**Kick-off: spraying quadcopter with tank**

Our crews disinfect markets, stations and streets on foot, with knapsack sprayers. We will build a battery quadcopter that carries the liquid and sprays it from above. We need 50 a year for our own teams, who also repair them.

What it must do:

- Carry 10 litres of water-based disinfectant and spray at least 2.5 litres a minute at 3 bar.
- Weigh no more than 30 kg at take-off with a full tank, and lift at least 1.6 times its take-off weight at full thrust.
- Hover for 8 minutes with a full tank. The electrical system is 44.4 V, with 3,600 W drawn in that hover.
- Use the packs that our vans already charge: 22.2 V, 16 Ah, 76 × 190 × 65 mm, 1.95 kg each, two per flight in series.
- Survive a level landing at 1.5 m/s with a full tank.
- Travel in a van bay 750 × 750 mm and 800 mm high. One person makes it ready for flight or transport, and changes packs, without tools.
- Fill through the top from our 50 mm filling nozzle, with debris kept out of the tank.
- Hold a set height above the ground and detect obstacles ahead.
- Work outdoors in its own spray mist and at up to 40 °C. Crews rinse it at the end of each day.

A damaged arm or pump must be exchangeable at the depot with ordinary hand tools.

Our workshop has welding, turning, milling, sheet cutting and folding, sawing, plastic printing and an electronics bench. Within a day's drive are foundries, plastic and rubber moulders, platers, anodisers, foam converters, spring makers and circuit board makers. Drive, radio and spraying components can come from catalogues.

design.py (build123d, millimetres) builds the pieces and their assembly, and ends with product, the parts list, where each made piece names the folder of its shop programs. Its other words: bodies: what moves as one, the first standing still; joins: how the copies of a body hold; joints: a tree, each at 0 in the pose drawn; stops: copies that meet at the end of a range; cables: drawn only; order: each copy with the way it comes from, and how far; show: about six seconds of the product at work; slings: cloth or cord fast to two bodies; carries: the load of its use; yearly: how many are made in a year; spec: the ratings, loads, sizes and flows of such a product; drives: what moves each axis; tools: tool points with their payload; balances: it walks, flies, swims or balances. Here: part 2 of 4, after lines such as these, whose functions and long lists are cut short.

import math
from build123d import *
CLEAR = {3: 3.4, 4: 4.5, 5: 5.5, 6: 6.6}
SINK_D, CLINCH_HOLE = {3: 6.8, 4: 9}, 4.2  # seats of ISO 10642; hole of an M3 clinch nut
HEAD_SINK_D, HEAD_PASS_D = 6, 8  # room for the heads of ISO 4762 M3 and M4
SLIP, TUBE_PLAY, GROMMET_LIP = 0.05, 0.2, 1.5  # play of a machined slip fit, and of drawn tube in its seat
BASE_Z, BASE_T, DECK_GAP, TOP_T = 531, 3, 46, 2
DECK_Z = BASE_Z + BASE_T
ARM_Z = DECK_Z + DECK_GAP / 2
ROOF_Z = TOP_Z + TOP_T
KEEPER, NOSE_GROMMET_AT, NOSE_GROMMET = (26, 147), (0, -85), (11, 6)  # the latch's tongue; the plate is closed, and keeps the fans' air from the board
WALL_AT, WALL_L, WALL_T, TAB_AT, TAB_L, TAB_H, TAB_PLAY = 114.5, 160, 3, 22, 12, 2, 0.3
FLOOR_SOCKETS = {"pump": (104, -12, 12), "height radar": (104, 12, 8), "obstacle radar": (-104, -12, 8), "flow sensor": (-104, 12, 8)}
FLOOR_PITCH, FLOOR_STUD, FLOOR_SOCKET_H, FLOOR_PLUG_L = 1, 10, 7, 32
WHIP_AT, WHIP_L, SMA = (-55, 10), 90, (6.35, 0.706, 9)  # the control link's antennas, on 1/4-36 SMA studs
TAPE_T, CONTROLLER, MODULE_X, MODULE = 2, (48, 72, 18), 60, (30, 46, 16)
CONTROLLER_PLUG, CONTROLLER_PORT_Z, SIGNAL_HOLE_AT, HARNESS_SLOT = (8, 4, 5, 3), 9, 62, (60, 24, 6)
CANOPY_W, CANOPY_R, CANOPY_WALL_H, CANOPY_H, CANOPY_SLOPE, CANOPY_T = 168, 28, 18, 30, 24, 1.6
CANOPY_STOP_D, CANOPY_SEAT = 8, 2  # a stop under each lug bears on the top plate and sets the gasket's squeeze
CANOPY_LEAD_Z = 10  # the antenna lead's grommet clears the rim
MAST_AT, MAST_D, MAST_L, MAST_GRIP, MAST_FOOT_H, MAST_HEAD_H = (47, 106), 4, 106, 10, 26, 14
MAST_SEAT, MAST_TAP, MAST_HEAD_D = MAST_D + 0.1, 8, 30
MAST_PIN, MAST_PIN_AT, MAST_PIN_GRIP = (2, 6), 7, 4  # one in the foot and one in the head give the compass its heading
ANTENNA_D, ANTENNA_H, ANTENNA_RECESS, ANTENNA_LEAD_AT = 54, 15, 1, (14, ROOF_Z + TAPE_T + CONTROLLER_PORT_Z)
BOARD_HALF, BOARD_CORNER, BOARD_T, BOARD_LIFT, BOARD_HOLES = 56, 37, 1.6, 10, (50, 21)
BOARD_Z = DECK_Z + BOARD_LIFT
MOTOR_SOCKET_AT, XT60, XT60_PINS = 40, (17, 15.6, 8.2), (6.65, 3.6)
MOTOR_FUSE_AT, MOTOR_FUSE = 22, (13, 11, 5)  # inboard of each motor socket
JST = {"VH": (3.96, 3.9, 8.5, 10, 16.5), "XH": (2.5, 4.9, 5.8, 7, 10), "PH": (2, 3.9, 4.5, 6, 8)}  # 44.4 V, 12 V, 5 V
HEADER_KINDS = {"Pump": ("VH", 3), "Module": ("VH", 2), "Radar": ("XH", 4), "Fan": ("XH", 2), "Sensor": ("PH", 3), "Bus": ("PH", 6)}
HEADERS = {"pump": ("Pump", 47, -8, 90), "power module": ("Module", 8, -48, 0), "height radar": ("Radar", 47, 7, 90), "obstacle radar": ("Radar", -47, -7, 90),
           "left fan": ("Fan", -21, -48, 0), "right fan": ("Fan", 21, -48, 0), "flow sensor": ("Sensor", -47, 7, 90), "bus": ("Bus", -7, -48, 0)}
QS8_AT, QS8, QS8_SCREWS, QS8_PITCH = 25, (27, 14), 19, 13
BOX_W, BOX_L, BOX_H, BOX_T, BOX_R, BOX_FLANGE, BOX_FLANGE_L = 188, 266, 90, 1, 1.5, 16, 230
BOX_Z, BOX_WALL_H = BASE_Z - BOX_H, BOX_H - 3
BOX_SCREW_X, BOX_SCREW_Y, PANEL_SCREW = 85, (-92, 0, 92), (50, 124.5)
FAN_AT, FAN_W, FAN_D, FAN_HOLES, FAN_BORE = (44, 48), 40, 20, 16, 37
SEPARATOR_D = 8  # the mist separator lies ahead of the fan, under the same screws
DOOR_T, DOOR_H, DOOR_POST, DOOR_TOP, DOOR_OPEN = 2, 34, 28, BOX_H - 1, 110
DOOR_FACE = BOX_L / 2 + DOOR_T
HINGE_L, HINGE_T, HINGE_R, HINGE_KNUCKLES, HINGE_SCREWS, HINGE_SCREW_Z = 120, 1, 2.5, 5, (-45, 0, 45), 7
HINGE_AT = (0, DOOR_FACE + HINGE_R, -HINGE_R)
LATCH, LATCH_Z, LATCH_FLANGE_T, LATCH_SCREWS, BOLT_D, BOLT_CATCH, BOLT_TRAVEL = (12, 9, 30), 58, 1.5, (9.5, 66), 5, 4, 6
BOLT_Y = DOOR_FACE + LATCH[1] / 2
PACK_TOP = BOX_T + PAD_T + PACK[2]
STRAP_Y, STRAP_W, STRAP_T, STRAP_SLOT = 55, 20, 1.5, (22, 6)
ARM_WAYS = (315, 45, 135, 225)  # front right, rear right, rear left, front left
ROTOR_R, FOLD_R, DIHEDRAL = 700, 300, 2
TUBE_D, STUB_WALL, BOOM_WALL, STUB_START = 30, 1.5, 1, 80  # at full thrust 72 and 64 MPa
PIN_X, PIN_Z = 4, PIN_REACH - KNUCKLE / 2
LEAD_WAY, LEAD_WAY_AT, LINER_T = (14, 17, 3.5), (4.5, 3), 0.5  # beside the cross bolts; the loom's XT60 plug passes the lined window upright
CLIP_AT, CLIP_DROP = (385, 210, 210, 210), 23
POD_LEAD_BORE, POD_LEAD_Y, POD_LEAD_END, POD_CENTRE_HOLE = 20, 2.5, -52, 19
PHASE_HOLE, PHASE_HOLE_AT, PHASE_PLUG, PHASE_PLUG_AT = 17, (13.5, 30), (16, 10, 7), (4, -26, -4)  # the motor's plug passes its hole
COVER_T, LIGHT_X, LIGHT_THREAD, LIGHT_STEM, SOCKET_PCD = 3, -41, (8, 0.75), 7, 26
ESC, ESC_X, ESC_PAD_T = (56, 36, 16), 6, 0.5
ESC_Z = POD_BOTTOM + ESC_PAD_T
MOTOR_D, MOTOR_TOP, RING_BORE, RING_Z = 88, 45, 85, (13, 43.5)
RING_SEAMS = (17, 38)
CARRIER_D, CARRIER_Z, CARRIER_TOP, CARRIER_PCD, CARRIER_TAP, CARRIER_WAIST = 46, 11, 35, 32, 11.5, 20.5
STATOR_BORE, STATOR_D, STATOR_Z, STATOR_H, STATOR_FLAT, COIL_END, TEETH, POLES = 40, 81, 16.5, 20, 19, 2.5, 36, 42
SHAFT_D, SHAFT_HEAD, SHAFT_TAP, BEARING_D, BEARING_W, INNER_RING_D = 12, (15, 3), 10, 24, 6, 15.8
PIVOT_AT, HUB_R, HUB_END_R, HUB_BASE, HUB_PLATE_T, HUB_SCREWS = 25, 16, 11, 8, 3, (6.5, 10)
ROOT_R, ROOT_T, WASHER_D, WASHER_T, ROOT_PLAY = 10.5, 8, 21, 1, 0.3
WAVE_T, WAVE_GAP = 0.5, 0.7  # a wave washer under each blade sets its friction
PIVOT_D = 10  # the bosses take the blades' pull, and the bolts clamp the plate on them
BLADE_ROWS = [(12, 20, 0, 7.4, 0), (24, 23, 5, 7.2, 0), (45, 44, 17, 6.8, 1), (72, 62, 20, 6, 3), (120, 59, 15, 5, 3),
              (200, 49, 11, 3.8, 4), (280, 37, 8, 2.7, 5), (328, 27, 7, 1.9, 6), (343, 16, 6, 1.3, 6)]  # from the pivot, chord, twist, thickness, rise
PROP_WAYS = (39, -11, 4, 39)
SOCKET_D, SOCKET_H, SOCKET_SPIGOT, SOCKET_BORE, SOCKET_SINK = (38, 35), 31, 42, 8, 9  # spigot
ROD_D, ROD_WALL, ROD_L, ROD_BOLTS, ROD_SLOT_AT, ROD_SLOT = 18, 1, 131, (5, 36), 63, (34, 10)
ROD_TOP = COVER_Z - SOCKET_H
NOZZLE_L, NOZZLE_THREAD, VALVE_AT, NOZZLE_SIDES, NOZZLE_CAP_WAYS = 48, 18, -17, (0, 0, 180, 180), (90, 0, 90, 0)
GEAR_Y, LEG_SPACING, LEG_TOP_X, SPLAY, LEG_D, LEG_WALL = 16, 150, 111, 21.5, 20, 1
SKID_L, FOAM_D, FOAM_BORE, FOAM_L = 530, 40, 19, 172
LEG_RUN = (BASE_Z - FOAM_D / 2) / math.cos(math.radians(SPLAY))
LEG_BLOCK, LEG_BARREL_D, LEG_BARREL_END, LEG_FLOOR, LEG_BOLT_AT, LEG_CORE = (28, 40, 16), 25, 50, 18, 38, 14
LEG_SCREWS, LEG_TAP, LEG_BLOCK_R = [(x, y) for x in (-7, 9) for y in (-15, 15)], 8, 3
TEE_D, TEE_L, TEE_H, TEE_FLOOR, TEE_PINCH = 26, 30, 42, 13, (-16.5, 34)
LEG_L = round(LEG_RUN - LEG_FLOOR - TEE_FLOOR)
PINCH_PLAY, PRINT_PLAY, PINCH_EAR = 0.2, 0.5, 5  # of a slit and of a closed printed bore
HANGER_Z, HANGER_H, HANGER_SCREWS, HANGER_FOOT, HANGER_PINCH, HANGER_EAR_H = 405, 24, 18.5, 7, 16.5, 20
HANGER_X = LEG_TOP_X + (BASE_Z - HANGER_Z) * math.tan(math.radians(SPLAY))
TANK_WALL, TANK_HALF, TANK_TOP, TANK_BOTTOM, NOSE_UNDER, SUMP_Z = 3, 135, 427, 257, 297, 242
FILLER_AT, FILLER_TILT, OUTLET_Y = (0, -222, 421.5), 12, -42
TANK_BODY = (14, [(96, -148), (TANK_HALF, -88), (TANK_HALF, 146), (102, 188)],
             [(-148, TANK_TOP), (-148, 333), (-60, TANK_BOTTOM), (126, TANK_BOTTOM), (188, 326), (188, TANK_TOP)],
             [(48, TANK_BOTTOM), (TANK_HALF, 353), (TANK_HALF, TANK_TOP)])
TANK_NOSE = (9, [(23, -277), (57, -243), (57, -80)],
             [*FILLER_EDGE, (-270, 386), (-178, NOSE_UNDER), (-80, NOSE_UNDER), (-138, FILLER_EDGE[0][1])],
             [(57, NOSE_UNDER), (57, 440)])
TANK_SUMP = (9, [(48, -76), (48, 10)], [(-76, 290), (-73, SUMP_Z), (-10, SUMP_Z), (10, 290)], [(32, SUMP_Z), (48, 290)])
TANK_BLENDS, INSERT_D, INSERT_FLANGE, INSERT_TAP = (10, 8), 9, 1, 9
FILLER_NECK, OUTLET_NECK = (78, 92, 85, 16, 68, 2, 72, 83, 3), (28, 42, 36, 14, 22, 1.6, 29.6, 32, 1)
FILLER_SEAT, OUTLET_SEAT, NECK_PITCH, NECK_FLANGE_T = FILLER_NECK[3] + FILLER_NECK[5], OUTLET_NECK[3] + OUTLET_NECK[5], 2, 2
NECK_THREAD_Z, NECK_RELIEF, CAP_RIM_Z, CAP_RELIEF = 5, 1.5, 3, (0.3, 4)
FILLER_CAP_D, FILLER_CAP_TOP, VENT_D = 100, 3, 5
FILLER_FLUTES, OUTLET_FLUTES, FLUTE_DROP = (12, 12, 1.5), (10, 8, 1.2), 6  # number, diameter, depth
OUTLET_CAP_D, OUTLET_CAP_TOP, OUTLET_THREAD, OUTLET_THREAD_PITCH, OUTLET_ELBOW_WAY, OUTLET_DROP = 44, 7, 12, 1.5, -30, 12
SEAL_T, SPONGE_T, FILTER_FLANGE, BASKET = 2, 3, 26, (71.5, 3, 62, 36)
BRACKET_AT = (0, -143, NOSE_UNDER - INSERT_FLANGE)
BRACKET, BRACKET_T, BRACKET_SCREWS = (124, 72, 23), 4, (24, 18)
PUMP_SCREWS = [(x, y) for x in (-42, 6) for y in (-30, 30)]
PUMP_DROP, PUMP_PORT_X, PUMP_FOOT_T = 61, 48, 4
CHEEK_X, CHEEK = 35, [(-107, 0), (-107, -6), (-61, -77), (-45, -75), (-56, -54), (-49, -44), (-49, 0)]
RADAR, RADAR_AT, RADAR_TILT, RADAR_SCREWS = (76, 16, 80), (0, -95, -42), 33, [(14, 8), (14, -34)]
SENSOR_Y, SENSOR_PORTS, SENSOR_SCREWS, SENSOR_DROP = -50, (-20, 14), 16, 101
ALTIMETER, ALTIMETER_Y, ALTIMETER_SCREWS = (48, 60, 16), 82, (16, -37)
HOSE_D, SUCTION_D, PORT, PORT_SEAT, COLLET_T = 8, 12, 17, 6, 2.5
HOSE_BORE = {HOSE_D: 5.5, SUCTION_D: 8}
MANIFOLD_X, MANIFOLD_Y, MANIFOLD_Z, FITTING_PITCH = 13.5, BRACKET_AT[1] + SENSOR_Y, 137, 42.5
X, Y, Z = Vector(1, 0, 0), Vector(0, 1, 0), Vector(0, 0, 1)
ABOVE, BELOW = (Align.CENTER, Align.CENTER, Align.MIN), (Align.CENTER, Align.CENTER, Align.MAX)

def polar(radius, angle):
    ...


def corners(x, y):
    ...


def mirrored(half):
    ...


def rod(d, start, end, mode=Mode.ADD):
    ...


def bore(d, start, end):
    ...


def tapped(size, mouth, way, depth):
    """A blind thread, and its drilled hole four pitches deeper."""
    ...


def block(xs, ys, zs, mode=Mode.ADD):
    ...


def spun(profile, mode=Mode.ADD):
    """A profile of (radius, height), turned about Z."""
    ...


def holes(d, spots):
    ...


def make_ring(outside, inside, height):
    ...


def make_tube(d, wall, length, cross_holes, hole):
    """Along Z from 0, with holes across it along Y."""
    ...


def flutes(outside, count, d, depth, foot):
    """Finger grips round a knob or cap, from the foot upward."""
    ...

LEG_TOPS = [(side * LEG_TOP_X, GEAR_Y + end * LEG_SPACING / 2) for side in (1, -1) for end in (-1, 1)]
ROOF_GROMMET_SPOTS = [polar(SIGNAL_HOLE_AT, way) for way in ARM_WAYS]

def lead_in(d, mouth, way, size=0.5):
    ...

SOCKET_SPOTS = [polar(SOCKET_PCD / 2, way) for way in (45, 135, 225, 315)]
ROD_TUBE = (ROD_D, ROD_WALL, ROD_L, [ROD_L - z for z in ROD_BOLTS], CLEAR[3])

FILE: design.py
def make_nozzle_socket():
    spigot, end = (ROD_D - 2 * ROD_WALL - 0.3) / 2, -SOCKET_H - SOCKET_SPIGOT
    with BuildPart() as socket:
        spun([(SOCKET_BORE / 2, 0), (SOCKET_BORE / 2, end), (spigot - 0.8, end), (spigot, end + 0.8), (spigot, -SOCKET_H),
              (SOCKET_D[1] / 2, -SOCKET_H), (SOCKET_D[0] / 2, 0)])
        for x, y in SOCKET_SPOTS:
            bore(CLEAR[3], (x, y, 0), (x, y, -SOCKET_H))
            bore(HEAD_SINK_D, (x, y, SOCKET_SINK - SOCKET_H), (x, y, -SOCKET_H))
        for z in ROD_BOLTS:
            bore(CLEAR[3], (0, -ROD_D, -SOCKET_H - z), (0, ROD_D, -SOCKET_H - z))
    return socket.part


def hose_slot():
    with BuildSketch(Plane.YZ) as slot:
        with Locations((0, ROD_L - ROD_SLOT_AT)):
            SlotOverall(*ROD_SLOT, rotation=90)
    return slot.sketch


def make_drop_rod():
    with BuildPart() as tube:
        add(make_tube(*ROD_TUBE))
        extrude(hose_slot(), -ROD_D, mode=Mode.SUBTRACT)
    return tube.part


# ================================================================ landing gear
LEVEL = Rot(0, SPLAY, 0)  # the aircraft's axes, seen from a leg
LEG_TUBE = (LEG_D, LEG_WALL, LEG_L, [LEG_L + LEG_FLOOR - LEG_BOLT_AT], CLEAR[3])
SKID_TUBE = (LEG_D, LEG_WALL, SKID_L, [(SKID_L - LEG_SPACING) / 2, (SKID_L + LEG_SPACING) / 2], CLEAR[3])


def make_leg_socket():
    """The leg runs down along -Z; the slanted top lies against the bottom plate."""
    with BuildPart() as socket:
        with BuildSketch(Plane.XY.offset(-LEG_BLOCK[2])):
            RectangleRounded(*LEG_BLOCK[:2], LEG_BLOCK_R)
        extrude(amount=2 * LEG_BLOCK[2])
        split(bisect_by=Plane(LEVEL), keep=Keep.BOTTOM)
        rod(LEG_BARREL_D, -Z * LEG_BLOCK[2], -Z * LEG_BARREL_END)
        bore(LEG_D + TUBE_PLAY, -Z * LEG_FLOOR, -Z * LEG_BARREL_END)
        lead_in(LEG_D + TUBE_PLAY, -Z * LEG_BARREL_END, Z)
        bore(LEG_CORE, -Z * LEG_FLOOR, Z * LEG_FLOOR)
        bore(CLEAR[3], (0, -LEG_D, -LEG_BOLT_AT), (0, LEG_D, -LEG_BOLT_AT))
        with Locations(LEVEL):
            for x, y in LEG_SCREWS:
                tapped(4, (x, y, 0), -Z, LEG_TAP)
    return socket.part


def make_leg():
    return make_tube(*LEG_TUBE)


def make_skid():
    return make_tube(*SKID_TUBE)


def make_foam_sleeve():
    return make_ring(FOAM_D, FOAM_BORE, FOAM_L)


def pinch_collar(x, z, low, high, ear_h=12):
    """Ears at x, the leg's bore from low to high, and the slit that the screw at z draws shut."""
    reach = sorted((0, x + math.copysign(4.5, x)))
    block(reach, (-PINCH_EAR, PINCH_EAR), (z - ear_h / 2, z + ear_h / 2))
    bore(LEG_D + PINCH_PLAY, Z * low, Z * high)
    block(reach, (-0.75, 0.75), (max(low, z - 17), high), Mode.SUBTRACT)
    bore(CLEAR[3], (x, -TEE_D, z), (x, TEE_D, z))


def make_skid_tee():
    with BuildPart() as tee:
        rod(TEE_D + 1, -Y * TEE_L / 2, Y * TEE_L / 2)
        rod(TEE_D, (0, 0, 0), Z * TEE_H)
        rod(9, -X * (TEE_D / 2 + 1), X * (TEE_D / 2 + 1))
        pinch_collar(*TEE_PINCH, LEG_RUN - LEG_FLOOR - LEG_L, TEE_H)
        lead_in(LEG_D + PINCH_PLAY, Z * TEE_H, -Z)
        bore(LEG_D + PRINT_PLAY, -Y * TEE_L, Y * TEE_L)
        bore(CLEAR[3], -X * TEE_D, X * TEE_D)
    return tee.part


HANGER_REACH = HANGER_X - TANK_HALF - INSERT_FLANGE


def make_tank_clamp():
    """The leg lies along Z; the foot stands upright against the tank's inserts."""
    with BuildPart() as clamp:
        rod(TEE_D, -Z * HANGER_H / 2, Z * HANGER_H / 2)
        with Locations(LEVEL):
            block((-HANGER_REACH, HANGER_FOOT - HANGER_REACH), (-HANGER_SCREWS - 6, HANGER_SCREWS + 6), (-12, 8))
            block((-HANGER_REACH, -6), (-9, 9), (-12, 6))
            for y in (-HANGER_SCREWS, HANGER_SCREWS):
                bore(CLEAR[4], (-HANGER_REACH, y, 0), (HANGER_FOOT - HANGER_REACH, y, 0))
        pinch_collar(HANGER_PINCH, 0, -HANGER_H, HANGER_H, HANGER_EAR_H)
    return clamp.part


# ================================================================ tank
FILLER = Pos(*FILLER_AT) * Rot(FILLER_TILT, 0, 0)
OUTLET = Pos(0, OUTLET_Y, SUMP_Z) * Rot(180, 0, 0)
# Blind spin-weld inserts: place and the way out of the wall
SIDE_INSERTS = [(Vector(math.copysign(TANK_HALF, x), y + s * HANGER_SCREWS, HANGER_Z), X * math.copysign(1, x)) for x, y in LEG_TOPS for s in (-1, 1)]
NOSE_INSERTS = [(Vector(x, BRACKET_AT[1] + y, NOSE_UNDER), -Z) for x, y in corners(*BRACKET_SCREWS)]
BELLY_INSERTS = [(Vector(s * ALTIMETER_SCREWS[0], ALTIMETER_Y + ALTIMETER_SCREWS[1], TANK_BOTTOM), -Z) for s in (1, -1)]
TANK_INSERTS = SIDE_INSERTS + NOSE_INSERTS + BELLY_INSERTS


def tank_lobe(radius, plan, side, front, wall):
    """A faceted body with rounded edges: what its three outlines have in common."""
    with BuildPart() as lobe:
        for plane, points, mode in ((Plane.XY, mirrored(plan), Mode.ADD), (Plane.YZ, side, Mode.INTERSECT), (Plane.XZ, mirrored(front), Mode.INTERSECT)):
            with BuildSketch(plane):
                Polygon(*points, align=None)
                offset(amount=-radius, kind=Kind.INTERSECTION)
            extrude(amount=500, both=True, mode=mode)
        offset(amount=radius - wall, kind=Kind.ARC)
    return lobe.part


def tank_form(wall=0):
    with BuildPart() as form:
        add(tank_lobe(*TANK_BODY, wall))
        for outlines, blend in zip((TANK_NOSE, TANK_SUMP), TANK_BLENDS):
            before, lobe = form.part, tank_lobe(*outlines, wall)
            add(lobe)
            fillet(new_edges(before, lobe, combined=form.part), blend + wall)
    return form.part


def make_tank():
    with BuildPart() as tank:
        add(tank_form())
        add(tank_form(TANK_WALL), mode=Mode.SUBTRACT)
        for place, neck in ((FILLER, FILLER_NECK), (OUTLET, OUTLET_NECK)):
            with Locations(place):
                bore(neck[0], Z, -Z * (TANK_WALL + 1))
        for spot, way in TANK_INSERTS:
            bore(INSERT_D, spot + way, spot - way * (TANK_WALL + 1))
    return tank.part


def tank_neck(hole, flange, thread, high, inside, gap, lip_in, lip_out, ledge):
    """A threaded neck that is spin-welded into the tank's wall. Its lip presses into the gasket, and a strainer lies on the ledge inside it."""
    spigot, relief, foot = (hole - 0.2) / 2, thread / 2 - NECK_RELIEF, NECK_FLANGE_T
    with BuildPart() as neck:
        spun([(inside / 2, -TANK_WALL), (spigot, -TANK_WALL), (spigot, 0), (flange / 2, 0), (flange / 2, foot), (relief, foot), (relief, NECK_THREAD_Z),
              (thread / 2, NECK_THREAD_Z), (thread / 2, high - 1.5), (lip_out / 2, high), (lip_in / 2, high), (lip_in / 2, high - ledge), (inside / 2, high - ledge)])
    return neck.part


def make_filler_neck():
    return tank_neck(*FILLER_NECK)


def make_outlet_neck():
    return tank_neck(*OUTLET_NECK)


def screw_cap(d, top, neck, hole):
    """A cap as it sits on its neck; the thread's relief keeps the gasket."""
    thread, low, seat = neck[2] / 2, CAP_RIM_Z, neck[3] + neck[5]
    spun([(hole / 2, seat), (thread + CAP_RELIEF[0], seat), (thread + CAP_RELIEF[0], seat - CAP_RELIEF[1]), (thread, seat - CAP_RELIEF[1]), (thread, low), (d / 2, low),
          (d / 2, seat + top - 1.5), (d / 2 - 1.5, seat + top), (hole / 2, seat + top)])


def make_filler_cap():
    with BuildPart() as cap:
        screw_cap(FILLER_CAP_D, FILLER_CAP_TOP, FILLER_NECK, VENT_D)
        flutes(FILLER_CAP_D, *FILLER_FLUTES, FILLER_NECK[3] - FLUTE_DROP)
    return cap.part


def make_outlet_cap():
    with BuildPart() as cap:
        screw_cap(OUTLET_CAP_D, OUTLET_CAP_TOP, OUTLET_NECK, OUTLET_THREAD)
        flutes(OUTLET_CAP_D, *OUTLET_FLUTES, OUTLET_NECK[3] - FLUTE_DROP)
    return cap.part


def make_filler_gasket():
    """Closed-cell EPDM sponge: 120 N squeezes it by a third."""
    return make_ring(FILLER_NECK[2] - 0.5, FILLER_NECK[6], SPONGE_T)


def make_outlet_gasket():
    return make_ring(OUTLET_NECK[2] - 0.5, FILTER_FLANGE + 0.5, SEAL_T)


RADAR_IN_BRACKET = Pos(*RADAR_AT) * Rot(RADAR_TILT, 0, 0)


def make_pump_bracket():
    w, deep, high = BRACKET
    with BuildPart() as bracket:
        with BuildSketch():
            RectangleRounded(w, deep, 4)
        extrude(amount=-high)
        with BuildSketch(Plane.XY.offset(-BRACKET_T)):
            RectangleRounded(w - 4, deep - 4, 2)
            holes(11, PUMP_SCREWS)
        extrude(amount=-high, mode=Mode.SUBTRACT)
        block((-CHEEK_X - BRACKET_T, CHEEK_X + BRACKET_T), (CHEEK[0][0] + 5, -deep / 2), (-BRACKET_T, 0))
        for x in (CHEEK_X, -CHEEK_X - BRACKET_T):
            with BuildSketch(Plane.YZ.offset(x)):
                Polygon(*CHEEK, align=None)
            extrude(amount=BRACKET_T, dir=X)
            block((x, x + BRACKET_T), (CHEEK[-1][0], -deep / 2), (-high, 0))
        with Locations(RADAR_IN_BRACKET):
            for y, z in RADAR_SCREWS:
                bore(CLEAR[3], (-w / 2, y, z), (w / 2, y, z))
        for x, y in corners(*BRACKET_SCREWS):
            bore(CLEAR[4], (x, y, 0), (x, y, -BRACKET_T))
        for x in (-SENSOR_SCREWS, SENSOR_SCREWS):
            bore(CLEAR[3], (x, SENSOR_Y, 0), (x, SENSOR_Y, -BRACKET_T))
        for x, y in PUMP_SCREWS:  # for M4 heat-set inserts
            bore(5, (x, y, -high), (x, y, 9 - high))
    return bracket.part


# ================================================================ bought: fasteners
def make_screw(kind, size, length):
    """ISO 4762 cap, ISO 7380 button or ISO 10642 countersunk; the shank points to -Z."""
    r = size / 2
    shank = [(0, -length), (r - 0.35, -length), (r, 0.35 - length)]
    with BuildPart() as screw:
        if kind == "cap":
            head, top = {3: 2.75, 4: 3.5}[size], size
            spun([*shank, (r, 0), (head, 0), (head, top - 0.3), (head - 0.3, top), (0, top)])
        elif kind == "button":
            head, top = {3: 2.85, 4: 3.8, 5: 4.75, 6: 5.25}[size], 0.55 * size
            spun([*shank, (r, 0), (head, 0), (head, 0.2 * top), (0.55 * head, top), (0, top)])
        else:
            top = 0
            spun([*shank, (r, -0.62 * size), (1.12 * size, 0), (0, 0)])
        with BuildSketch(Plane.XY.offset(top)):
            RegularPolygon(size / 3, 6, major_radius=False)
        extrude(amount=-0.4 * size, mode=Mode.SUBTRACT)
    return screw.part


def make_nut(size, flats, high, collar=0):
    with BuildPart() as nut:
        with BuildSketch():
            RegularPolygon(flats / 2, 6, major_radius=False)
        extrude(amount=high)
        if collar:
            rod(flats - 0.3, Z * high, Z * (high + collar))
        bore(size, -Z, Z * 2 * size)
    return nut.part


def make_clinch_nut():
    with BuildPart() as nut:
        spun([(1.5, -0.9), (CLINCH_HOLE / 2, -0.9), (CLINCH_HOLE / 2, 0), (3.15, 0), (3.15, 1.5), (1.5, 1.5)])
    return nut.part


def make_board_post():
    with BuildPart() as post:
        with BuildSketch():
            RegularPolygon(2.5, 6, major_radius=False)
            Circle(1.5, mode=Mode.SUBTRACT)
        extrude(amount=BOARD_LIFT)
    return post.part


def make_pin(d, length):
    with BuildPart() as pin:
        Cylinder(d / 2, length, align=ABOVE)
        chamfer(pin.edges().filter_by(GeomType.CIRCLE), d / 10)
    return pin.part


def make_hinge_leaf(fixed):
    """One leaf of the door's piano hinge, in the box's frame; the fixed one has the pin."""
    (_, y, z), half, knuckle = HINGE_AT, HINGE_L / 2, HINGE_L / HINGE_KNUCKLES
    with BuildPart() as leaf:
        if fixed:
            block((-half, half), (PANEL_SCREW[1] - HINGE_SCREW_Z, DOOR_FACE - 0.2), (-HINGE_T, 0))
        else:
            block((-half, half), (DOOR_FACE, DOOR_FACE + HINGE_T), (0.2, 2 * HINGE_SCREW_Z))
        for k in range(0 if fixed else 1, HINGE_KNUCKLES, 2):
            xs = (k * knuckle - half + 0.05, (k + 1) * knuckle - half - 0.05)
            rod(2 * HINGE_R, (xs[0], y, z), (xs[1], y, z))
            block(xs, *(((DOOR_FACE - 1, y), (-HINGE_T, 0)) if fixed else ((DOOR_FACE, DOOR_FACE + HINGE_T), (z, 1))))
        rod(HINGE_R + 0.06 * (not fixed), (-half, y, z), (half, y, z), Mode.ADD if fixed else Mode.SUBTRACT)
        for x in HINGE_SCREWS:
            bore(CLEAR[3], *(((x, PANEL_SCREW[1], -HINGE_T), (x, PANEL_SCREW[1], 0)) if fixed else ((x, DOOR_FACE, HINGE_SCREW_Z), (x, y, HINGE_SCREW_Z))))
    return leaf.part


KNOB_Z, KNOB_STEM = LATCH_Z + 16, 3


def make_latch():
    """The case of the spring bolt, in the box's frame."""
    (w, deep, high), face = LATCH, DOOR_FACE
    with BuildPart() as case:
        block((-DOOR_POST / 2, DOOR_POST / 2), (face, face + LATCH_FLANGE_T), (LATCH_Z, LATCH_Z + high))
        block((-w / 2, w / 2), (face, face + deep), (LATCH_Z, LATCH_Z + high))
        bore(BOLT_D + 0.1, (0, BOLT_Y, LATCH_Z + 2), (0, BOLT_Y, BOX_H))
        block((-KNOB_STEM / 2 - 0.05, KNOB_STEM / 2 + 0.05), (BOLT_Y, face + deep), (KNOB_Z - BOLT_TRAVEL - KNOB_STEM / 2, KNOB_Z + KNOB_STEM / 2), Mode.SUBTRACT)
        for x, z in corners(*LATCH_SCREWS)[:2]:
            bore(CLEAR[3], (x, face, z), (x, face + deep, z))
    return case.part


def make_latch_bolt():
    """Its bevel rides under the bottom plate's tongue as the door shuts; a finger pulls it down by the knob."""
    tip, back = BOX_H + BOLT_CATCH, DOOR_FACE + LATCH[1]
    with BuildPart() as bolt:
        rod(BOLT_D, (0, BOLT_Y, KNOB_Z - 5), (0, BOLT_Y, tip))
        split(bisect_by=Plane((0, BOLT_Y + 2, tip), z_dir=(0, -1, 1)), keep=Keep.BOTTOM)
        rod(KNOB_STEM, (0, BOLT_Y, KNOB_Z), (0, back + 1, KNOB_Z))
        rod(10, (0, back + 1, KNOB_Z), (0, back + 9, KNOB_Z))
    return bolt.part


def make_tank_insert():
    """Polyethylene round a blind brass core; the flange is welded to the wall at z = 0."""
    with BuildPart() as insert:
        spun([(0, -11), (INSERT_D / 2, -11), (INSERT_D / 2, 0), (7.5, 0), (7.5, INSERT_FLANGE), (2, INSERT_FLANGE), (2, -INSERT_TAP), (0, -INSERT_TAP)])
    return insert.part


def make_heat_insert():
    with BuildPart() as insert:
        spun([(2, 0), (2, -6), (2.5, -6), (2.5, 0)])
    return insert.part


def make_lead_bush():
    """Its bore passes the loom's XT60 plug."""
    r = POD_LEAD_BORE / 2
    with BuildPart() as bush:
        spun([(r - 0.8, 0.8), (r - 0.8, -5), (r + 0.02, -5), (r + 0.02, 0), (r + 1, 0), (r + 1, 0.8)])
    return bush.part


def make_window_bush(length):
    """Anti-chafe tape stuck round the loom's window, along X from 0."""
    with BuildPart() as bush:
        for inset, mode in ((0.02, Mode.ADD), (LINER_T, Mode.SUBTRACT)):
            with BuildSketch(Plane.YZ), Locations(LEAD_WAY_AT):
                RectangleRounded(LEAD_WAY[0] - 2 * inset, LEAD_WAY[1] - 2 * inset, LEAD_WAY[2] - inset)
            extrude(amount=length, mode=mode)
    return bush.part


def make_floor_grommet():
    """Slit, and pushed in from above round the three leads: a tapered nose with a barb leads the way."""
    r, inside, lip = NOSE_GROMMET[0] / 2, NOSE_GROMMET[1] / 2, GROMMET_LIP
    with BuildPart() as grommet:
        spun([(inside, -2), (r - 0.6, -2), (r + 0.5, 0), (r, 0), (r, BASE_T), (r + lip, BASE_T), (r + lip, BASE_T + lip), (inside, BASE_T + lip)])
    return grommet.part


def make_grommet(sheet, hole, inside):
    r, lip = hole / 2, GROMMET_LIP
    with BuildPart() as grommet:
        spun([(inside / 2, -lip), (r + lip, -lip), (r + lip, 0), (r, 0), (r, sheet), (r + lip, sheet), (r + lip, sheet + lip), (inside / 2, sheet + lip)])
    return grommet.part


def make_edge_trim(long, wide, r, sheet):
    """A rubber channel round an opening."""
    lip = GROMMET_LIP
    with BuildPart() as trim:
        for wider, z, high, mode in ((lip, -lip, lip, Mode.ADD), (0, 0, sheet, Mode.ADD), (lip, sheet, lip, Mode.ADD), (-lip, -lip, sheet + 2 * lip, Mode.SUBTRACT)):
            with BuildSketch(Plane.XY.offset(z)):
                RectangleRounded(long + 2 * wider, wide + 2 * wider, r + wider)
            extrude(amount=high, mode=mode)
    return trim.part


# ================================================================ bought: drives
def make_stator():
    yoke, tip = STATOR_BORE / 2 + 6, STATOR_D / 2
    with BuildPart() as stator:
        Cylinder(yoke, STATOR_H, align=ABOVE)
        with PolarLocations((yoke + tip) / 2 - 1, TEETH):
            Box(tip - yoke + 2, 2.6, STATOR_H, align=ABOVE)
        with Locations((0, 0, -COIL_END)), PolarLocations((yoke + tip) / 2, TEETH):
            Box(tip - yoke - 4, 4.4, STATOR_H + 2 * COIL_END, align=ABOVE)  # coils
        bore(STATOR_BORE, -Z, Z * 2 * STATOR_H)
        block((-7, 7), (STATOR_FLAT, STATOR_BORE / 2 + 1), (0, STATOR_H))
    return stator.part


def make_magnet_ring():
    with BuildPart() as ring:
        with Locations((0, 0, RING_Z[0])):
            add(make_ring(MOTOR_D, RING_BORE, RING_Z[1] - RING_Z[0]))
        with Locations((0, 0, STATOR_Z)), PolarLocations(RING_BORE / 2 - 0.7, POLES):
            Box(1.8, 5, STATOR_H, align=ABOVE)
        for z in RING_SEAMS:
            with Locations((0, 0, z)):
                add(make_ring(MOTOR_D + 1, MOTOR_D - 0.5, 0.6), mode=Mode.SUBTRACT)
    return ring.part


def make_blade(hand=1):
    """About its pivot, pointing along X; hand 1 turns anticlockwise seen from above."""
    with BuildPart() as blade:
        for x, chord, twist, thick, rise in BLADE_ROWS:
            aerofoil = min(1, twist / 6)
            points = []
            for k in range(16):
                u, v = polar(1, k * 22.5)
                points.append((chord * (u / 2 - 0.15 * aerofoil), thick / 2 * v * (1 + 0.55 * aerofoil * u) + 0.04 * chord * aerofoil * (v * v - 0.5)))
            with BuildSketch(Plane.YZ.offset(x)):
                with BuildLine():
                    Spline(*[(hand * p.X, p.Y + rise) for p in (Vector(p).rotate(Axis.Z, twist) for p in points)], periodic=True)
                make_face()
        loft()
        with BuildSketch():
            Circle(ROOT_R)
            Rectangle(17, 2 * ROOT_R, align=(Align.MIN, Align.CENTER))
        extrude(amount=ROOT_T / 2, both=True)
        bore(PIVOT_D + 0.2, -Z * ROOT_T, Z * ROOT_T)
    return blade.part


def rounded_case(w, deep, high, r):
    with BuildSketch() as plan:
        RectangleRounded(w, deep, r)
    extrude(plan.sketch, high)


def make_slab(w, deep, high, r):
    with BuildPart() as slab:
        rounded_case(w, deep, high, r)
    return slab.part


def phase_key(d):
    """The three-cornered section of an MT60 plug, inside a circle of d."""
    with BuildSketch(Plane.YZ) as key:
        RegularPolygon(d / 2 + 4, 3, rotation=90)
        fillet(key.vertices(), 4)
    return key.sketch


def make_speed_controller():
    """With the motor's socket on its side, mouth toward -X."""
    mouth = Vector(PHASE_PLUG_AT) - Vector(ESC_X, 0, ESC_Z)
    with BuildPart() as controller:
        rounded_case(*ESC, 4)
        block((mouth.X, mouth.X + 12), (mouth.Y - PHASE_PLUG[0] / 2, 0), (ESC_PAD_T, ESC[2]))
        extrude(Pos(mouth) * phase_key(PHASE_PLUG[0] - 3), PHASE_PLUG[2] + 0.5, mode=Mode.SUBTRACT)
    return controller.part


def make_phase_plug():
    with BuildPart() as plug:
        extrude(phase_key(PHASE_PLUG[0]), -PHASE_PLUG[1])
        extrude(phase_key(PHASE_PLUG[0] - 2.94), PHASE_PLUG[2])
    return plug.part


def make_arm_light():
    with BuildPart() as light:
        spun([(0, 17), (8, 17), (11, 14), (11, 6), (9, 5), (9, 0), (LIGHT_THREAD[0] / 2, 0), (LIGHT_THREAD[0] / 2, -LIGHT_STEM), (0, -LIGHT_STEM)])
    return light.part


def make_fan_frame():
    """Its back lies on z = 0."""
    with BuildPart() as fan:
        rounded_case(FAN_W, FAN_W, FAN_D, 3)
        bore(FAN_BORE + 1, -Z, Z * FAN_D)
        rod(20, (0, 0, 0), Z * 3)
        rod(3, (0, 0, 0), Z * 14)
        block((-FAN_W / 2, FAN_W / 2), (-1, 1), (0, 2))
        block((-1, 1), (-FAN_W / 2, FAN_W / 2), (0, 2))
        for x, y in corners(FAN_HOLES, FAN_HOLES):
            bore(CLEAR[3], (x, y, 0), (x, y, FAN_D))
    return fan.part


def make_mist_separator():
    """A foam pad in a frame. Its back lies on the fan at z = 0, and the pad keeps clear of the wheel."""
    with BuildPart() as separator:
        rounded_case(FAN_W, FAN_W, SEPARATOR_D, 3)
        bore(FAN_BORE, (0, 0, 0), Z * 2)
        for x, y in corners(FAN_HOLES, FAN_HOLES):
            bore(CLEAR[3], (x, y, 0), (x, y, SEPARATOR_D))
        with BuildSketch():
            with Locations(*[(4 * i, 4 * j) for i in range(-4, 5) for j in range(-4, 5) if math.hypot(i, j) < 4.2]):
                Circle(1.5)  # the foam's pores, coarsely
        extrude(amount=SEPARATOR_D, mode=Mode.SUBTRACT)
    return separator.part


def make_fan_wheel():
    with BuildPart() as wheel:
        rod(20, Z * 3.2, Z * (FAN_D - 0.5))
        for k in range(5):
            with Locations(Rot(0, 0, 72 * k) * Pos(13, 0, 8) * Rot(50, 0, 0)):
                Box(9.5, 8, 0.9)
        bore(3.06, (0, 0, 0), Z * 14.2)
    return wheel.part


PUMP_OUTLET = Vector(PUMP_PORT_X, SENSOR_Y, -40)
PUMP_INLET = Vector(PUMP_PORT_X, 40, -28)

def make_pump():
    """Brushless diaphragm pump, 123 x 76 x 52, about its shaft; the head is at +X."""
    foot = PUMP_DROP - BRACKET[2]
    with BuildPart() as pump:
        with BuildSketch(Plane.YZ.offset(34)):
            with Locations((0, -4)):
                RectangleRounded(54, 70, 9)
        extrude(amount=25)
        with BuildSketch(Plane.YZ.offset(14)):
            RectangleRounded(50, 52, 8)
        extrude(amount=20)
        rod(47, -X * 62, X * 14)
        block((-50, 14), (-BRACKET[1] / 2, BRACKET[1] / 2), (foot - PUMP_FOOT_T, foot))
        block((-46, 10), (-12, 12), (18, foot))
        for y, z in [(s * 19, z) for s in (-1, 1) for z in (22, 2, -17)] + [(0, -17), (0, -33)]:
            rod(5.5, (59, y, z), (61, y, z))  # the head's screws
        for z in (16, -4):
            rod(5.5, (46, -27, z), (46, -28.5, z))  # the side cover's screws
        for x, y in PUMP_SCREWS:
            bore(CLEAR[4], (x, y, 26), (x, y, foot))
        bend = PUMP_OUTLET + Z * 34
        rod(14, (PUMP_PORT_X, -20, bend.Z), bend - Y * 7)
        rod(13, bend, PUMP_OUTLET)
        rod(17, PUMP_INLET - Y * 20, PUMP_INLET)
        bore(SUCTION_D, PUMP_INLET - Y * 11, PUMP_INLET)
        bore(HOSE_D, PUMP_OUTLET + Z * 12, PUMP_OUTLET)
        bore(6.5, bend + Z * 2, PUMP_OUTLET)
        bore(6.5, (PUMP_PORT_X, 0, bend.Z), bend)
        bore(9, PUMP_INLET - Y * 40, PUMP_INLET)
        bore(14, (PUMP_PORT_X, 0, 0), (PUMP_PORT_X, 0, -34))
        bore(6.06, -X * 62, X * 32)
        bore(33, -X * 46.2, -X * 1.8)
        bore(24, X * 18, X * 29)
    return pump.part


def make_pump_rotor():
    with BuildPart() as rotor:
        rod(6, -X * 61.5, X * 31.5)
        rod(32, -X * 46, -X * 2)
        rod(18, (20, 0, 2), (27, 0, 2))  # the eccentric that works the diaphragm
    return rotor.part


# ================================================================ bought: liquid
def make_fitting(*ways):
    """Push-in fitting for 8 mm hose, with a port along each way."""
    with BuildPart() as fitting:
        for way in ways:
            rod(11 if way == Z else 11.5, way * (0 if -way in ways else -3.5), way * PORT)
            rod(14.5, way * (PORT - 9), way * PORT)
        for way in ways:
            bore(5.5 if way == Z else 5.7, way * (0 if -way in ways else -2), way * PORT)
            bore(HOSE_D, way * PORT_SEAT, way * PORT)
            bore(10.5, way * (PORT - 4), way * PORT)
    return fitting.part


def rounded_run(*points):
    """Points and directions along a polyline, each corner rounded as widely as its neighbours allow."""
    points = [Vector(p) for p in points]
    legs = [b - a for a, b in zip(points, points[1:])]
    need = [0, *(math.tan(math.radians(a.get_angle(b)) / 2) for a, b in zip(legs, legs[1:])), 0]
    run = [(points[0], legs[0])]
    for n in range(1, len(legs)):
        if need[n] > 0.001:
            reach = min(*(legs[m].length * need[n] / (need[m] + need[m + 1]) for m in (n - 1, n)), 60)
            run += [(points[n] - legs[n - 1].normalized() * reach, legs[n - 1]), (points[n] + legs[n].normalized() * reach, legs[n])]
    return [(p, d.normalized()) for p, d in [*run, (points[-1], legs[-1])]]


def make_hose(points, d=HOSE_D):
    run = rounded_run(*points)
    with BuildPart() as hose:
        with BuildLine() as path:
            for (a, leaving), (b, arriving) in zip(run, run[1:]):
                if (leaving - arriving).length > 0.001:
                    TangentArc(a, b, tangent=leaving)
                elif (b - a).length > 0.001:
                    Line(a, b)
        with BuildSketch(Plane(run[0][0], z_dir=run[0][1])):
            Circle(d / 2)
            Circle(HOSE_BORE[d] / 2, mode=Mode.SUBTRACT)
        sweep(path=path.wire())
    return hose.part


def make_collet():
    with BuildPart() as collet:
        spun([(HOSE_D / 2, -4), (5.25, -4), (5.25, 0), (6.5, 0), (6.5, COLLET_T), (HOSE_D / 2, COLLET_T)])
    return collet.part


def make_outlet_elbow():
    """M12 x 1.5 stud along -Z, with a push-in port for 12 mm hose along X."""
    with BuildPart() as elbow:
        rod(OUTLET_THREAD, -Z * OUTLET_CAP_TOP, (0, 0, 0))
        with BuildSketch():
            RegularPolygon(8.5, 6, major_radius=False)
        extrude(amount=3)
        rod(15, Z * 3, Z * (OUTLET_DROP + 7))
        rod(17, Z * OUTLET_DROP, (25, 0, OUTLET_DROP))
        bore(8.5, -Z * OUTLET_CAP_TOP, Z * (OUTLET_DROP + 4.5))
        bore(8, Z * OUTLET_DROP, (25, 0, OUTLET_DROP))
        bore(SUCTION_D, (11, 0, OUTLET_DROP), (25, 0, OUTLET_DROP))
    return elbow.part


def make_vent_valve():
    """A duckbill that lets air into the tank and no liquid out; its flange lies on the cap at z = 0."""
    stem, under = VENT_D / 2, -FILLER_CAP_TOP
    with BuildPart() as valve:
        spun([(1.2, 0.8), (1.2, -7), (0.2, -10), (1, -10), (stem + 0.7, under), (stem, under), (stem, 0), (stem + 2, 0), (stem + 2, 0.8)])
    return valve.part


def make_strainer(flange, thick, d, length):
    """A mesh basket that hangs along -Z from its flange."""
    with BuildPart() as basket:
        spun([(0, -length), (d / 2, -length), (d / 2, 0), (flange / 2, 0), (flange / 2, thick), (d / 2 - 1, thick), (d / 2 - 1, 1 - length), (0, 1 - length)])
        for way in (0, 60, 120):
            with Locations(Rot(0, 0, way)):
                block((-d, d), (-d / 8, d / 8), (2 - length, -2), Mode.SUBTRACT)
    return basket.part


def make_flow_sensor():
    """Its posts end on z = 0, and both ports point down."""
    low = BRACKET_T - SENSOR_DROP
    with BuildPart() as sensor:
        with BuildSketch(Plane.XZ):
            with Locations((0, low + 44)):
                RectangleRounded(54, 36, 8)
        extrude(amount=11, both=True)
        for x in (-SENSOR_SCREWS, SENSOR_SCREWS):
            rod(8, (x, 0, low + 50), (x, 0, 0))
            bore(3, (x, 0, -9), (x, 0, 0))
        for x in SENSOR_PORTS:
            rod(13, (x, 0, low), (x, 0, low + 36))
            bore(HOSE_D, (x, 0, low), (x, 0, low + 12))
            bore(5.5, (x, 0, low), (x, 0, low + 43))
        bore(7, (SENSOR_PORTS[0] - 3, 0, low + 41), (SENSOR_PORTS[1] + 3, 0, low + 41))
    return sensor.part


NOZZLE_PINCH = Vector(0, 14, 6.5)


def make_nozzle_body():
    """With its anti-drip valve toward -Y; the rod's end rests on z = 0."""
    with BuildPart() as body:
        spun([(0, -NOZZLE_L), (NOZZLE_THREAD / 2, -NOZZLE_L), (NOZZLE_THREAD / 2, -6), (11.5, -3), (11.5, 12), (0, 12)])
        block((-5, 5), (0, NOZZLE_PINCH.Y + 4), (2, 11))
        rod(25, (0, 9.5, VALVE_AT), (0, -12, VALVE_AT))
        with Locations(Pos(0, -12, VALVE_AT) * Rot(90, 0, 0)):
            add(make_valve_cap())
        bore(ROD_D + 0.05, (0, 0, 0), Z * 12)
        block((-0.6, 0.6), (0, 20), (1, 12), Mode.SUBTRACT)
        bore(CLEAR[3], NOZZLE_PINCH - X * 12, NOZZLE_PINCH + X * 12)
        bore(HOSE_D, (0, 0, 0), -Z * 10)
        bore(5, (0, 0, 0), -Z * NOZZLE_L)
        bore(11, Z * (16 - NOZZLE_L), -Z * NOZZLE_L)
    return body.part


def make_valve_cap():
    with BuildPart() as cap:
        spun([(0, 0), (15, 0), (16, 1.5), (16, 8), (13, 12), (8, 13), (7, 22), (3, 22), (3, 20.5), (0, 20.5)])
        with Locations((0, 0, 5)), PolarLocations(16, 6):
            Box(3, 1.6, 6)  # grip ribs
    return cap.part


def make_nozzle_cap():
    """About the lower end of the nozzle body."""
    with BuildPart() as cap:
        spun([(5, -9), (11, -9), (13.5, -6), (13.5, -3), (12.5, -3), (12.5, -1.5), (13.5, -1.5), (13.5, 10), (12, 12), (NOZZLE_THREAD / 2, 12), (NOZZLE_THREAD / 2, 0), (7.7, 0), (7.7, -4.6), (5, -4.6)])
        for s in (-1, 1):
            with Locations((s * 15, 0, 2)):
                Box(7, 4, 13)
    return cap.part


def make_nozzle_tip():
    with BuildPart() as tip:
        spun([(0.7, -10), (3, -10), (4.8, -8), (4.8, 0), (7.5, 0), (7.5, 2), (2.5, 2), (2.5, -7), (0.7, -8.5)])
        block((-0.6, 0.6), (-5, 5), (-10, -8.8), Mode.SUBTRACT)
    return tip.part


def make_hose_clip():
    with BuildPart() as clip:
        with BuildSketch(Plane.YZ):
            Circle(TUBE_D / 2 + 1.5)
            with Locations((0, -CLIP_DROP)):
                Circle(HOSE_D / 2 + 1.7)
                Rectangle(7, 10, align=(Align.CENTER, Align.MIN))
                Circle(HOSE_D / 2 + 0.2, mode=Mode.SUBTRACT)
            Circle(TUBE_D / 2, mode=Mode.SUBTRACT)
        extrude(amount=5, both=True)
    return clip.part


# ================================================================ bought: electrics
def make_case(w, deep, high, r=3):
    with BuildPart() as case:
        rounded_case(w, deep, high, r)
        chamfer(case.edges().group_by(Axis.Z)[-1], min(1.5, r / 2))
    return case.part


def make_antenna():
    """A domed puck. The mast's head centres it in a recess, and the head's pin points it ahead."""
    r, pilot = ANTENNA_D / 2, MAST_HEAD_D / 2 + SLIP
    with BuildPart() as antenna:
        with BuildSketch(Plane.XZ):
            with BuildLine():
                Polyline((0, ANTENNA_H), (0, ANTENNA_RECESS), (pilot, ANTENNA_RECESS), (pilot, 0), (r - 5, 0))
                rim = TangentArc((r - 5, 0), (r - 3, 9.6), tangent=(1, 0))
                TangentArc((0, ANTENNA_H), rim @ 1, tangent=(1, 0))
            make_face()
        revolve(axis=Axis.Z)
        bore(MAST_PIN[0] + 0.15, (0, -MAST_PIN_AT, 0), (0, -MAST_PIN_AT, ANTENNA_RECESS + 2.5))
    return antenna.part


def make_whip():
    """Its shoulder lies on the wall at z = 0."""
    with BuildPart() as whip:
        spun([(0, -SMA[2]), (SMA[0] / 2, -SMA[2]), (SMA[0] / 2, 0), (4.5, 0), (4.5, 22), (3.5, 26), (3, WHIP_L - 2), (1.5, WHIP_L), (0, WHIP_L)])
    return whip.part


def header_size(kind):
    """Length, width, height, and height with the plug."""
    family, poles = HEADER_KINDS[kind]
    pitch, ends, *rest = JST[family]
    return pitch * (poles - 1) + ends, *rest


def make_header(kind):
    long, wide, high, _ = header_size(kind)
    with BuildPart() as header:
        Box(long, wide, high, align=ABOVE)
        extrude(Plane.XY.offset(2) * plug_key(long - 1.4, wide - 1.4), high, mode=Mode.SUBTRACT)
    return header.part


def make_header_plug(kind):
    long, wide, high, mated = header_size(kind)
    with BuildPart() as plug:
        extrude(Plane.XY.offset(2.3) * plug_key(long - 1.36, wide - 1.36), high - 2.3)
        block((-long / 2, long / 2), (-wide / 2, wide / 2), (high, mated))
    return plug.part


def make_floor_socket(size):
    """Screwed through the bottom plate from inside; its flange and sealing ring lie on z = 0."""
    with BuildPart() as socket:
        with BuildSketch():
            RegularPolygon(size / 2 + 1.5, 6, major_radius=False, rotation=30)
        extrude(amount=3)
        rod(size - 1, Z * 3, Z * FLOOR_SOCKET_H)
        rod(size, -Z * FLOOR_STUD, (0, 0, 0))
    return socket.part


def make_floor_plug(size):
    """Its coupling nut is screwed home on the socket's end, which lies at z = 0."""
    r, nut = size / 2, FLOOR_STUD - BASE_T - 1
    with BuildPart() as plug:
        spun([(0, 0), (r, 0), (r, nut), (r + 1.5, nut), (r + 1.5, -4), (r + 0.5, -4), (r + 0.5, -16), (3, nut - FLOOR_PLUG_L), (0, nut - FLOOR_PLUG_L)])
    return plug.part


# The flight controller's ports: x, y and the way out. Four pulse leads, then the 5 V supply, receiver, bus, status lamp and antenna
CONTROLLER_PORTS = [*((math.copysign(CONTROLLER[0] / 2, x), math.copysign(26, y), way) for (x, y), way in zip(ROOF_GROMMET_SPOTS, (0, 0, 180, 180))),
                    (CONTROLLER[0] / 2, 14, 0), (-CONTROLLER[0] / 2, 14, 180), (HEADERS["bus"][1], -CONTROLLER[1] / 2, 270), (-16.5, -CONTROLLER[1] / 2, 270),
                    (ANTENNA_LEAD_AT[0], CONTROLLER[1] / 2, 90)]
PORT_PLACES = [Pos(x, y, CONTROLLER_PORT_Z) * Rot(0, 0, way) for x, y, way in CONTROLLER_PORTS]


def make_flight_controller():
    wide, high, deep, _ = CONTROLLER_PLUG
    with BuildPart() as controller:
        add(make_case(*CONTROLLER))
        for place in PORT_PLACES:
            extrude(place * (Plane.YZ * plug_key(wide - 1, high - 1)), -deep - 0.5, mode=Mode.SUBTRACT)
    return controller.part


def make_controller_plug():
    wide, high, deep, proud = CONTROLLER_PLUG
    with BuildPart() as plug:
        Box(proud, wide, high, align=(Align.MIN, Align.CENTER, Align.CENTER))
        extrude(Plane.YZ * plug_key(wide - 0.96, high - 0.96), -deep)
    return plug.part


def make_obstacle_radar():
    with BuildPart() as radar:
        Box(*RADAR)
        fillet(radar.edges().filter_by(Axis.Y), 3)
        fillet(radar.faces().sort_by(Axis.Y)[0].edges(), 1.5)
        for s in (-1, 1):
            block(sorted((s * (CHEEK_X - 7), s * CHEEK_X)), (0, 19), (-38, 14))
            for y, z in RADAR_SCREWS:
                bore(3, (s * (CHEEK_X - 7), y, z), (s * CHEEK_X, y, z))
    return radar.part


def make_height_radar():
    """It hangs from z = 0."""
    with BuildPart() as radar:
        Box(*ALTIMETER, align=BELOW)
        block((-ALTIMETER[0] / 2, ALTIMETER[0] / 2), (ALTIMETER_SCREWS[1] - 7, 0), (-BRACKET_T, 0))
        for s in (-1, 1):
            bore(CLEAR[4], (s * ALTIMETER_SCREWS[0], ALTIMETER_SCREWS[1], 0), (s * ALTIMETER_SCREWS[0], ALTIMETER_SCREWS[1], -BRACKET_T))
    return radar.part


def make_socket(size):
    """A keyed socket with its mouth toward +X, lying on z = 0."""
    long, wide, high = size
    with BuildPart() as socket:
        Box(long, wide, high, align=ABOVE)
        extrude(Plane.YZ.offset(long / 2) * Pos(0, high / 2) * plug_key(wide - 2, high - 2), -8, mode=Mode.SUBTRACT)
    return socket.part


def plug_key(wide, high):
    with BuildSketch() as key:
        Rectangle(wide, high)
        chamfer(key.vertices().group_by(Axis.X)[0], high / 3)
    return key.sketch


def make_plug(long, wide, high):
    """Its nose points to -X from x = 0."""
    with BuildPart() as plug:
        Box(long, wide, high, align=(Align.MIN, Align.CENTER, Align.CENTER))
        extrude(Plane.YZ * plug_key(wide - 1.96, high - 1.96), -7.5)
    return plug.part


def make_battery_socket():
    """QS8 panel socket: its flange lies on the wall's outside at x = 0."""
    with BuildPart() as socket:
        with Locations((-2, 0, -QS8[1] / 2)):
            add(make_socket((20, *QS8)))
        with BuildSketch(Plane.YZ):
            SlotCenterToCenter(2 * QS8_SCREWS, 8)
            Rectangle(*QS8, mode=Mode.SUBTRACT)
            holes(CLEAR[3], [(-QS8_SCREWS, 0), (QS8_SCREWS, 0)])
        extrude(amount=3)
    return socket.part


def make_battery_strap():
    """Round the packs and the box, with its loose end on the right."""
    with BuildPart() as strap:
        with BuildSketch(Plane.XZ):
            with BuildLine():
                tail = Spline((BOX_W / 2 + 0.5, PACK_TOP - 3), (BOX_W / 2 + 45, PACK_TOP - 30), (BOX_W / 2 + 105, 12), tangents=((1, -0.6), (1, -0.3)))
                offset(tail, STRAP_T / 2)
            make_face()
            with Locations((0, PACK_TOP / 2)):
                RectangleRounded(BOX_W + 2 * STRAP_T, PACK_TOP + 2 * STRAP_T, 2 + STRAP_T)
                RectangleRounded(BOX_W, PACK_TOP, 2, mode=Mode.SUBTRACT)
        extrude(amount=STRAP_W / 2, both=True)
    return strap.part


# ================================================================ places
def at(spot, way=Z):
    """At the spot, with Z along the way."""
    return Location(Plane(spot, z_dir=way))


def level(spots, z, way=Z):
    return [at((x, y, z), way) for x, y in spots]


def on(frames, places):
    return [frame * place for frame in frames for place in places]


def spot(frame, *point):
    return (frame * Pos(*point)).position


def way(frame, direction):
    return spot(frame, *direction) - frame.position


def within(frame, *points):
    return [spot(frame, *p) for p in points]


def port(frame, direction, lead):
    """The seat of a hose in a fitting, the fitting's mouth, and a corner so far outside it."""
    return within(frame, *(direction * reach for reach in (PORT_SEAT, PORT + COLLET_T, PORT + COLLET_T + lead)))


def hose_frame(spot, along, up):
    return Location(Plane(spot, x_dir=along, z_dir=up))


ARMS = [Pos(0, 0, ARM_Z) * Rot(0, 0, way) for way in ARM_WAYS]
FORKS = on(ARMS, [Pos(FOLD_R, 0, 0)])
BOOMS = on(FORKS, [Pos(PIN_X, 0, PIN_Z) * Rot(0, -DIHEDRAL, 0) * Pos(-PIN_X, 0, -PIN_Z)])
PODS = on(BOOMS, [Pos(ROTOR_R - FOLD_R, 0, 0)])
ROTORS = [pod * Rot(0, 0, prop - arm) for pod, prop, arm in zip(PODS, PROP_WAYS, ARM_WAYS)]
HUBS = on(ROTORS, [Pos(0, 0, MOTOR_TOP)])
PIVOTS = on(HUBS, [Rot(0, 0, way) * Pos(PIVOT_AT, 0, HUB_BASE + WAVE_GAP + WASHER_T + ROOT_T / 2) for way in (0, 180)])
RODS = on(PODS, [Pos(0, 0, ROD_TOP - ROD_L)])
NOZZLES = [tube * Rot(0, 0, way) for tube, way in zip(RODS, NOZZLE_SIDES)]
NOZZLE_ENDS = on(NOZZLES, [Pos(0, 0, -NOZZLE_L)])
ALONG_ARM = Rot(0, 90, 0) * Rot(0, 0, 90)  # a tube along X, its cross holes upright
BEARING_SEATS = [Pos(0, 0, CARRIER_Z), Pos(0, 0, CARRIER_TOP - BEARING_W)]
CLIPS = [(arm * Pos(r, 0, 0) if r < FOLD_R else boom * Pos(r - FOLD_R, 0, 0)) for arm, boom, r in zip(ARMS, BOOMS, CLIP_AT)]

LEGS = [Pos(x, y, BASE_Z) * Rot(0, 0, 90 - math.copysign(90, x)) * Rot(0, -SPLAY, 0) for x, y in LEG_TOPS]
TEES = on(LEGS, [Pos(0, 0, -LEG_RUN)])
HANGERS = on(LEGS, [Pos(0, 0, (HANGER_Z - BASE_Z) / math.cos(math.radians(SPLAY)))])
SKIDS = [TEES[k] * Pos(0, LEG_SPACING / 2, 0) for k in (0, 3)]
ALONG_SKID = Rot(-90, 0, 0) * Rot(0, 0, 90)

BOX = Pos(0, 0, BOX_Z)
DOOR = BOX * Pos(0, DOOR_FACE, 0) * Rot(90, 0, 0)
FANS = [BOX * Pos(side * FAN_AT[0], -BOX_L / 2, FAN_AT[1]) * Rot(90, 0, 0) for side in (-1, 1)]
WALLS = [Pos(0, 0, ARM_Z) * Rot(0, 0, way) * Pos(0, WALL_AT + WALL_T / 2, 0) * Rot(90, 0, 0) for way in (0, 90, 180, 270)]
WHIPS = on(WALLS[:2], [at(WHIP_AT, -Z)])
BATTERY_SOCKETS = [Pos(side * QS8_AT, WALL_AT + WALL_T / 2, ARM_Z) * Rot(0, 0, 90) for side in (1, -1)]
BOARD_TOP = BOARD_Z + BOARD_T
MOTOR_SOCKETS = [Rot(0, 0, way) * Pos(MOTOR_SOCKET_AT, 0, BOARD_TOP) for way in ARM_WAYS]
MOTOR_FUSES = [Rot(0, 0, way) * Pos(MOTOR_FUSE_AT, 0, BOARD_TOP) for way in ARM_WAYS]
header_places = lambda kind: [Pos(x, y, BOARD_TOP) * Rot(0, 0, turn) for its_kind, x, y, turn in HEADERS.values() if its_kind == kind]
floor_places = lambda *names, drop=0: [Pos(*FLOOR_SOCKETS[name][:2], DECK_Z - drop) for name in names]
PUMP_THREAD, SENSOR_THREAD = (FLOOR_SOCKETS[name][2] for name in ("pump", "flow sensor"))
CONTROLLER_PLUGS = on([Pos(0, 0, ROOF_Z + TAPE_T)], PORT_PLACES)
CANOPY_LEAD = Vector(ANTENNA_LEAD_AT[0], CANOPY_W / 2, ROOF_Z + CANOPY_SEAT + CANOPY_LEAD_Z)
MAST_Z = ROOF_Z + MAST_FOOT_H - MAST_GRIP
ANTENNA_Z = MAST_Z + MAST_L - MAST_GRIP + MAST_HEAD_H
MAST_PINS = [Pos(MAST_AT[0], MAST_AT[1] - MAST_PIN_AT, z) for z in (ROOF_Z + MAST_PIN_GRIP - MAST_PIN[1], ANTENNA_Z - MAST_PIN_GRIP)]

OUTLET_ELBOW = OUTLET * Pos(0, 0, OUTLET_SEAT + OUTLET_CAP_TOP) * Rot(0, 0, -OUTLET_ELBOW_WAY)
PUMP = Pos(*BRACKET_AT) * Pos(0, 0, -PUMP_DROP)
SENSOR = Pos(*BRACKET_AT) * Pos(0, SENSOR_Y, -BRACKET_T)
RADAR_PLACE = Pos(*BRACKET_AT) * RADAR_IN_BRACKET
ALTIMETER_PLACE = Pos(0, ALTIMETER_Y, TANK_BOTTOM - INSERT_FLANGE)

# Push-in fittings: elbows have ports along X and Z, tees along X, -X and Z, couplings along X and -X
ELBOW_PORTS, TEE_PORTS, STRAIGHT_PORTS = (X, Z), (X, -X, Z), (X, -X)
BRANCH_AT = (-4, MANIFOLD_Y + 22, MANIFOLD_Z + 4)
ELBOWS = [hose_frame((MANIFOLD_X + FITTING_PITCH, MANIFOLD_Y, MANIFOLD_Z), -X, Z), hose_frame((MANIFOLD_X - FITTING_PITCH, MANIFOLD_Y, MANIFOLD_Z), X, Z),
          hose_frame((BRANCH_AT[0] + FITTING_PITCH, *BRANCH_AT[1:]), -X, (0, 2, 3))]
CHECK_VALVE = Pos(MANIFOLD_X, MANIFOLD_Y, MANIFOLD_Z)
HOSE_TEES = [hose_frame(BRANCH_AT, X, (0, -1, 3)),
             hose_frame((146, 14, 434), (0, 6, 5), -X), hose_frame((-146, 22, 434), (0, -6, 5), X)]
FRONT_COUPLING, REAR_COUPLING = Pos(-68, 0, -50) * Rot(0, 38, 0), Pos(-84, 0, -76) * Rot(0, 12, 0)
COUPLINGS = [*[pod * place for pod, place in zip(PODS, (FRONT_COUPLING, REAR_COUPLING, REAR_COUPLING, FRONT_COUPLING))], hose_frame((31, -32, 159), (1, 1, 0), Z)]
FITTINGS = [*[(f, ELBOW_PORTS) for f in ELBOWS], *[(f, TEE_PORTS) for f in HOSE_TEES], (CHECK_VALVE, STRAIGHT_PORTS), *[(f, STRAIGHT_PORTS) for f in COUPLINGS]]
COLLETS = [frame * at(way * PORT, way) for frame, ways in FITTINGS for way in ways]

# Liquid: tank, filter, pump, non-return valve, flow sensor, then a tee and a riser to each side
SENSOR_MOUTH = BRACKET_AT[2] - SENSOR_DROP
sensor_port = lambda n: [(SENSOR_PORTS[n], MANIFOLD_Y, SENSOR_MOUTH + z) for z in (-10, 0, 12)]
SUCTION_RUN = [*within(OUTLET_ELBOW, *((x, 0, OUTLET_DROP) for x in (11, 25, PUMP_PORT_X / math.cos(math.radians(OUTLET_ELBOW_WAY))))),
               *within(PUMP, PUMP_INLET, PUMP_INLET - Y * 11)]
PUMP_RUN = [*within(PUMP, *(PUMP_OUTLET + Z * z for z in (12, 0, -10))), *port(ELBOWS[0], Z, 10)[::-1]]
SENSOR_INLET_RUN = [*port(ELBOWS[1], Z, 10), *sensor_port(0)]
SENSOR_OUTLET_RUN = [*port(HOSE_TEES[0], Z, 8), *sensor_port(1)]
LOOP_RUN = [*port(ELBOWS[2], Z, 44), (20, -108, 178), *port(COUPLINGS[4], -X, 16)[::-1]]
RIGHT_RISER_RUN = [*port(COUPLINGS[4], X, 32), (124, -13, 222), (146, -24, 320), *port(HOSE_TEES[1], -X, 20)[::-1]]
LEFT_RISER_RUN = [*port(HOSE_TEES[0], -X, 50), (-86, -164, 240), (-150, -10, 300), (-148, 52, 365), *port(HOSE_TEES[2], -X, 18)[::-1]]
rod_run = lambda coupling, lead: [*port(coupling, X, lead), *((0, 0, ROD_TOP - z) for z in (ROD_SLOT_AT + 8, ROD_SLOT_AT + 32, ROD_L + 10))]
LINKS = [frame * at(X * PORT_SEAT, X) for frame in (ELBOWS[0], ELBOWS[1], HOSE_TEES[0])]

# The left tee serves the front nozzles, the right tee the rear ones. Each feed hose passes its clip, and crosses the fold beside the cross bolts
in_clip = lambda k: within(CLIPS[k], *((x, 0, -CLIP_DROP) for x in (-22, -6, 6, 22)))
to_fold = lambda k: [*in_clip(k), *within(FORKS[k], (-48, 9, -CLIP_DROP), (-20, 9, -CLIP_DROP))]
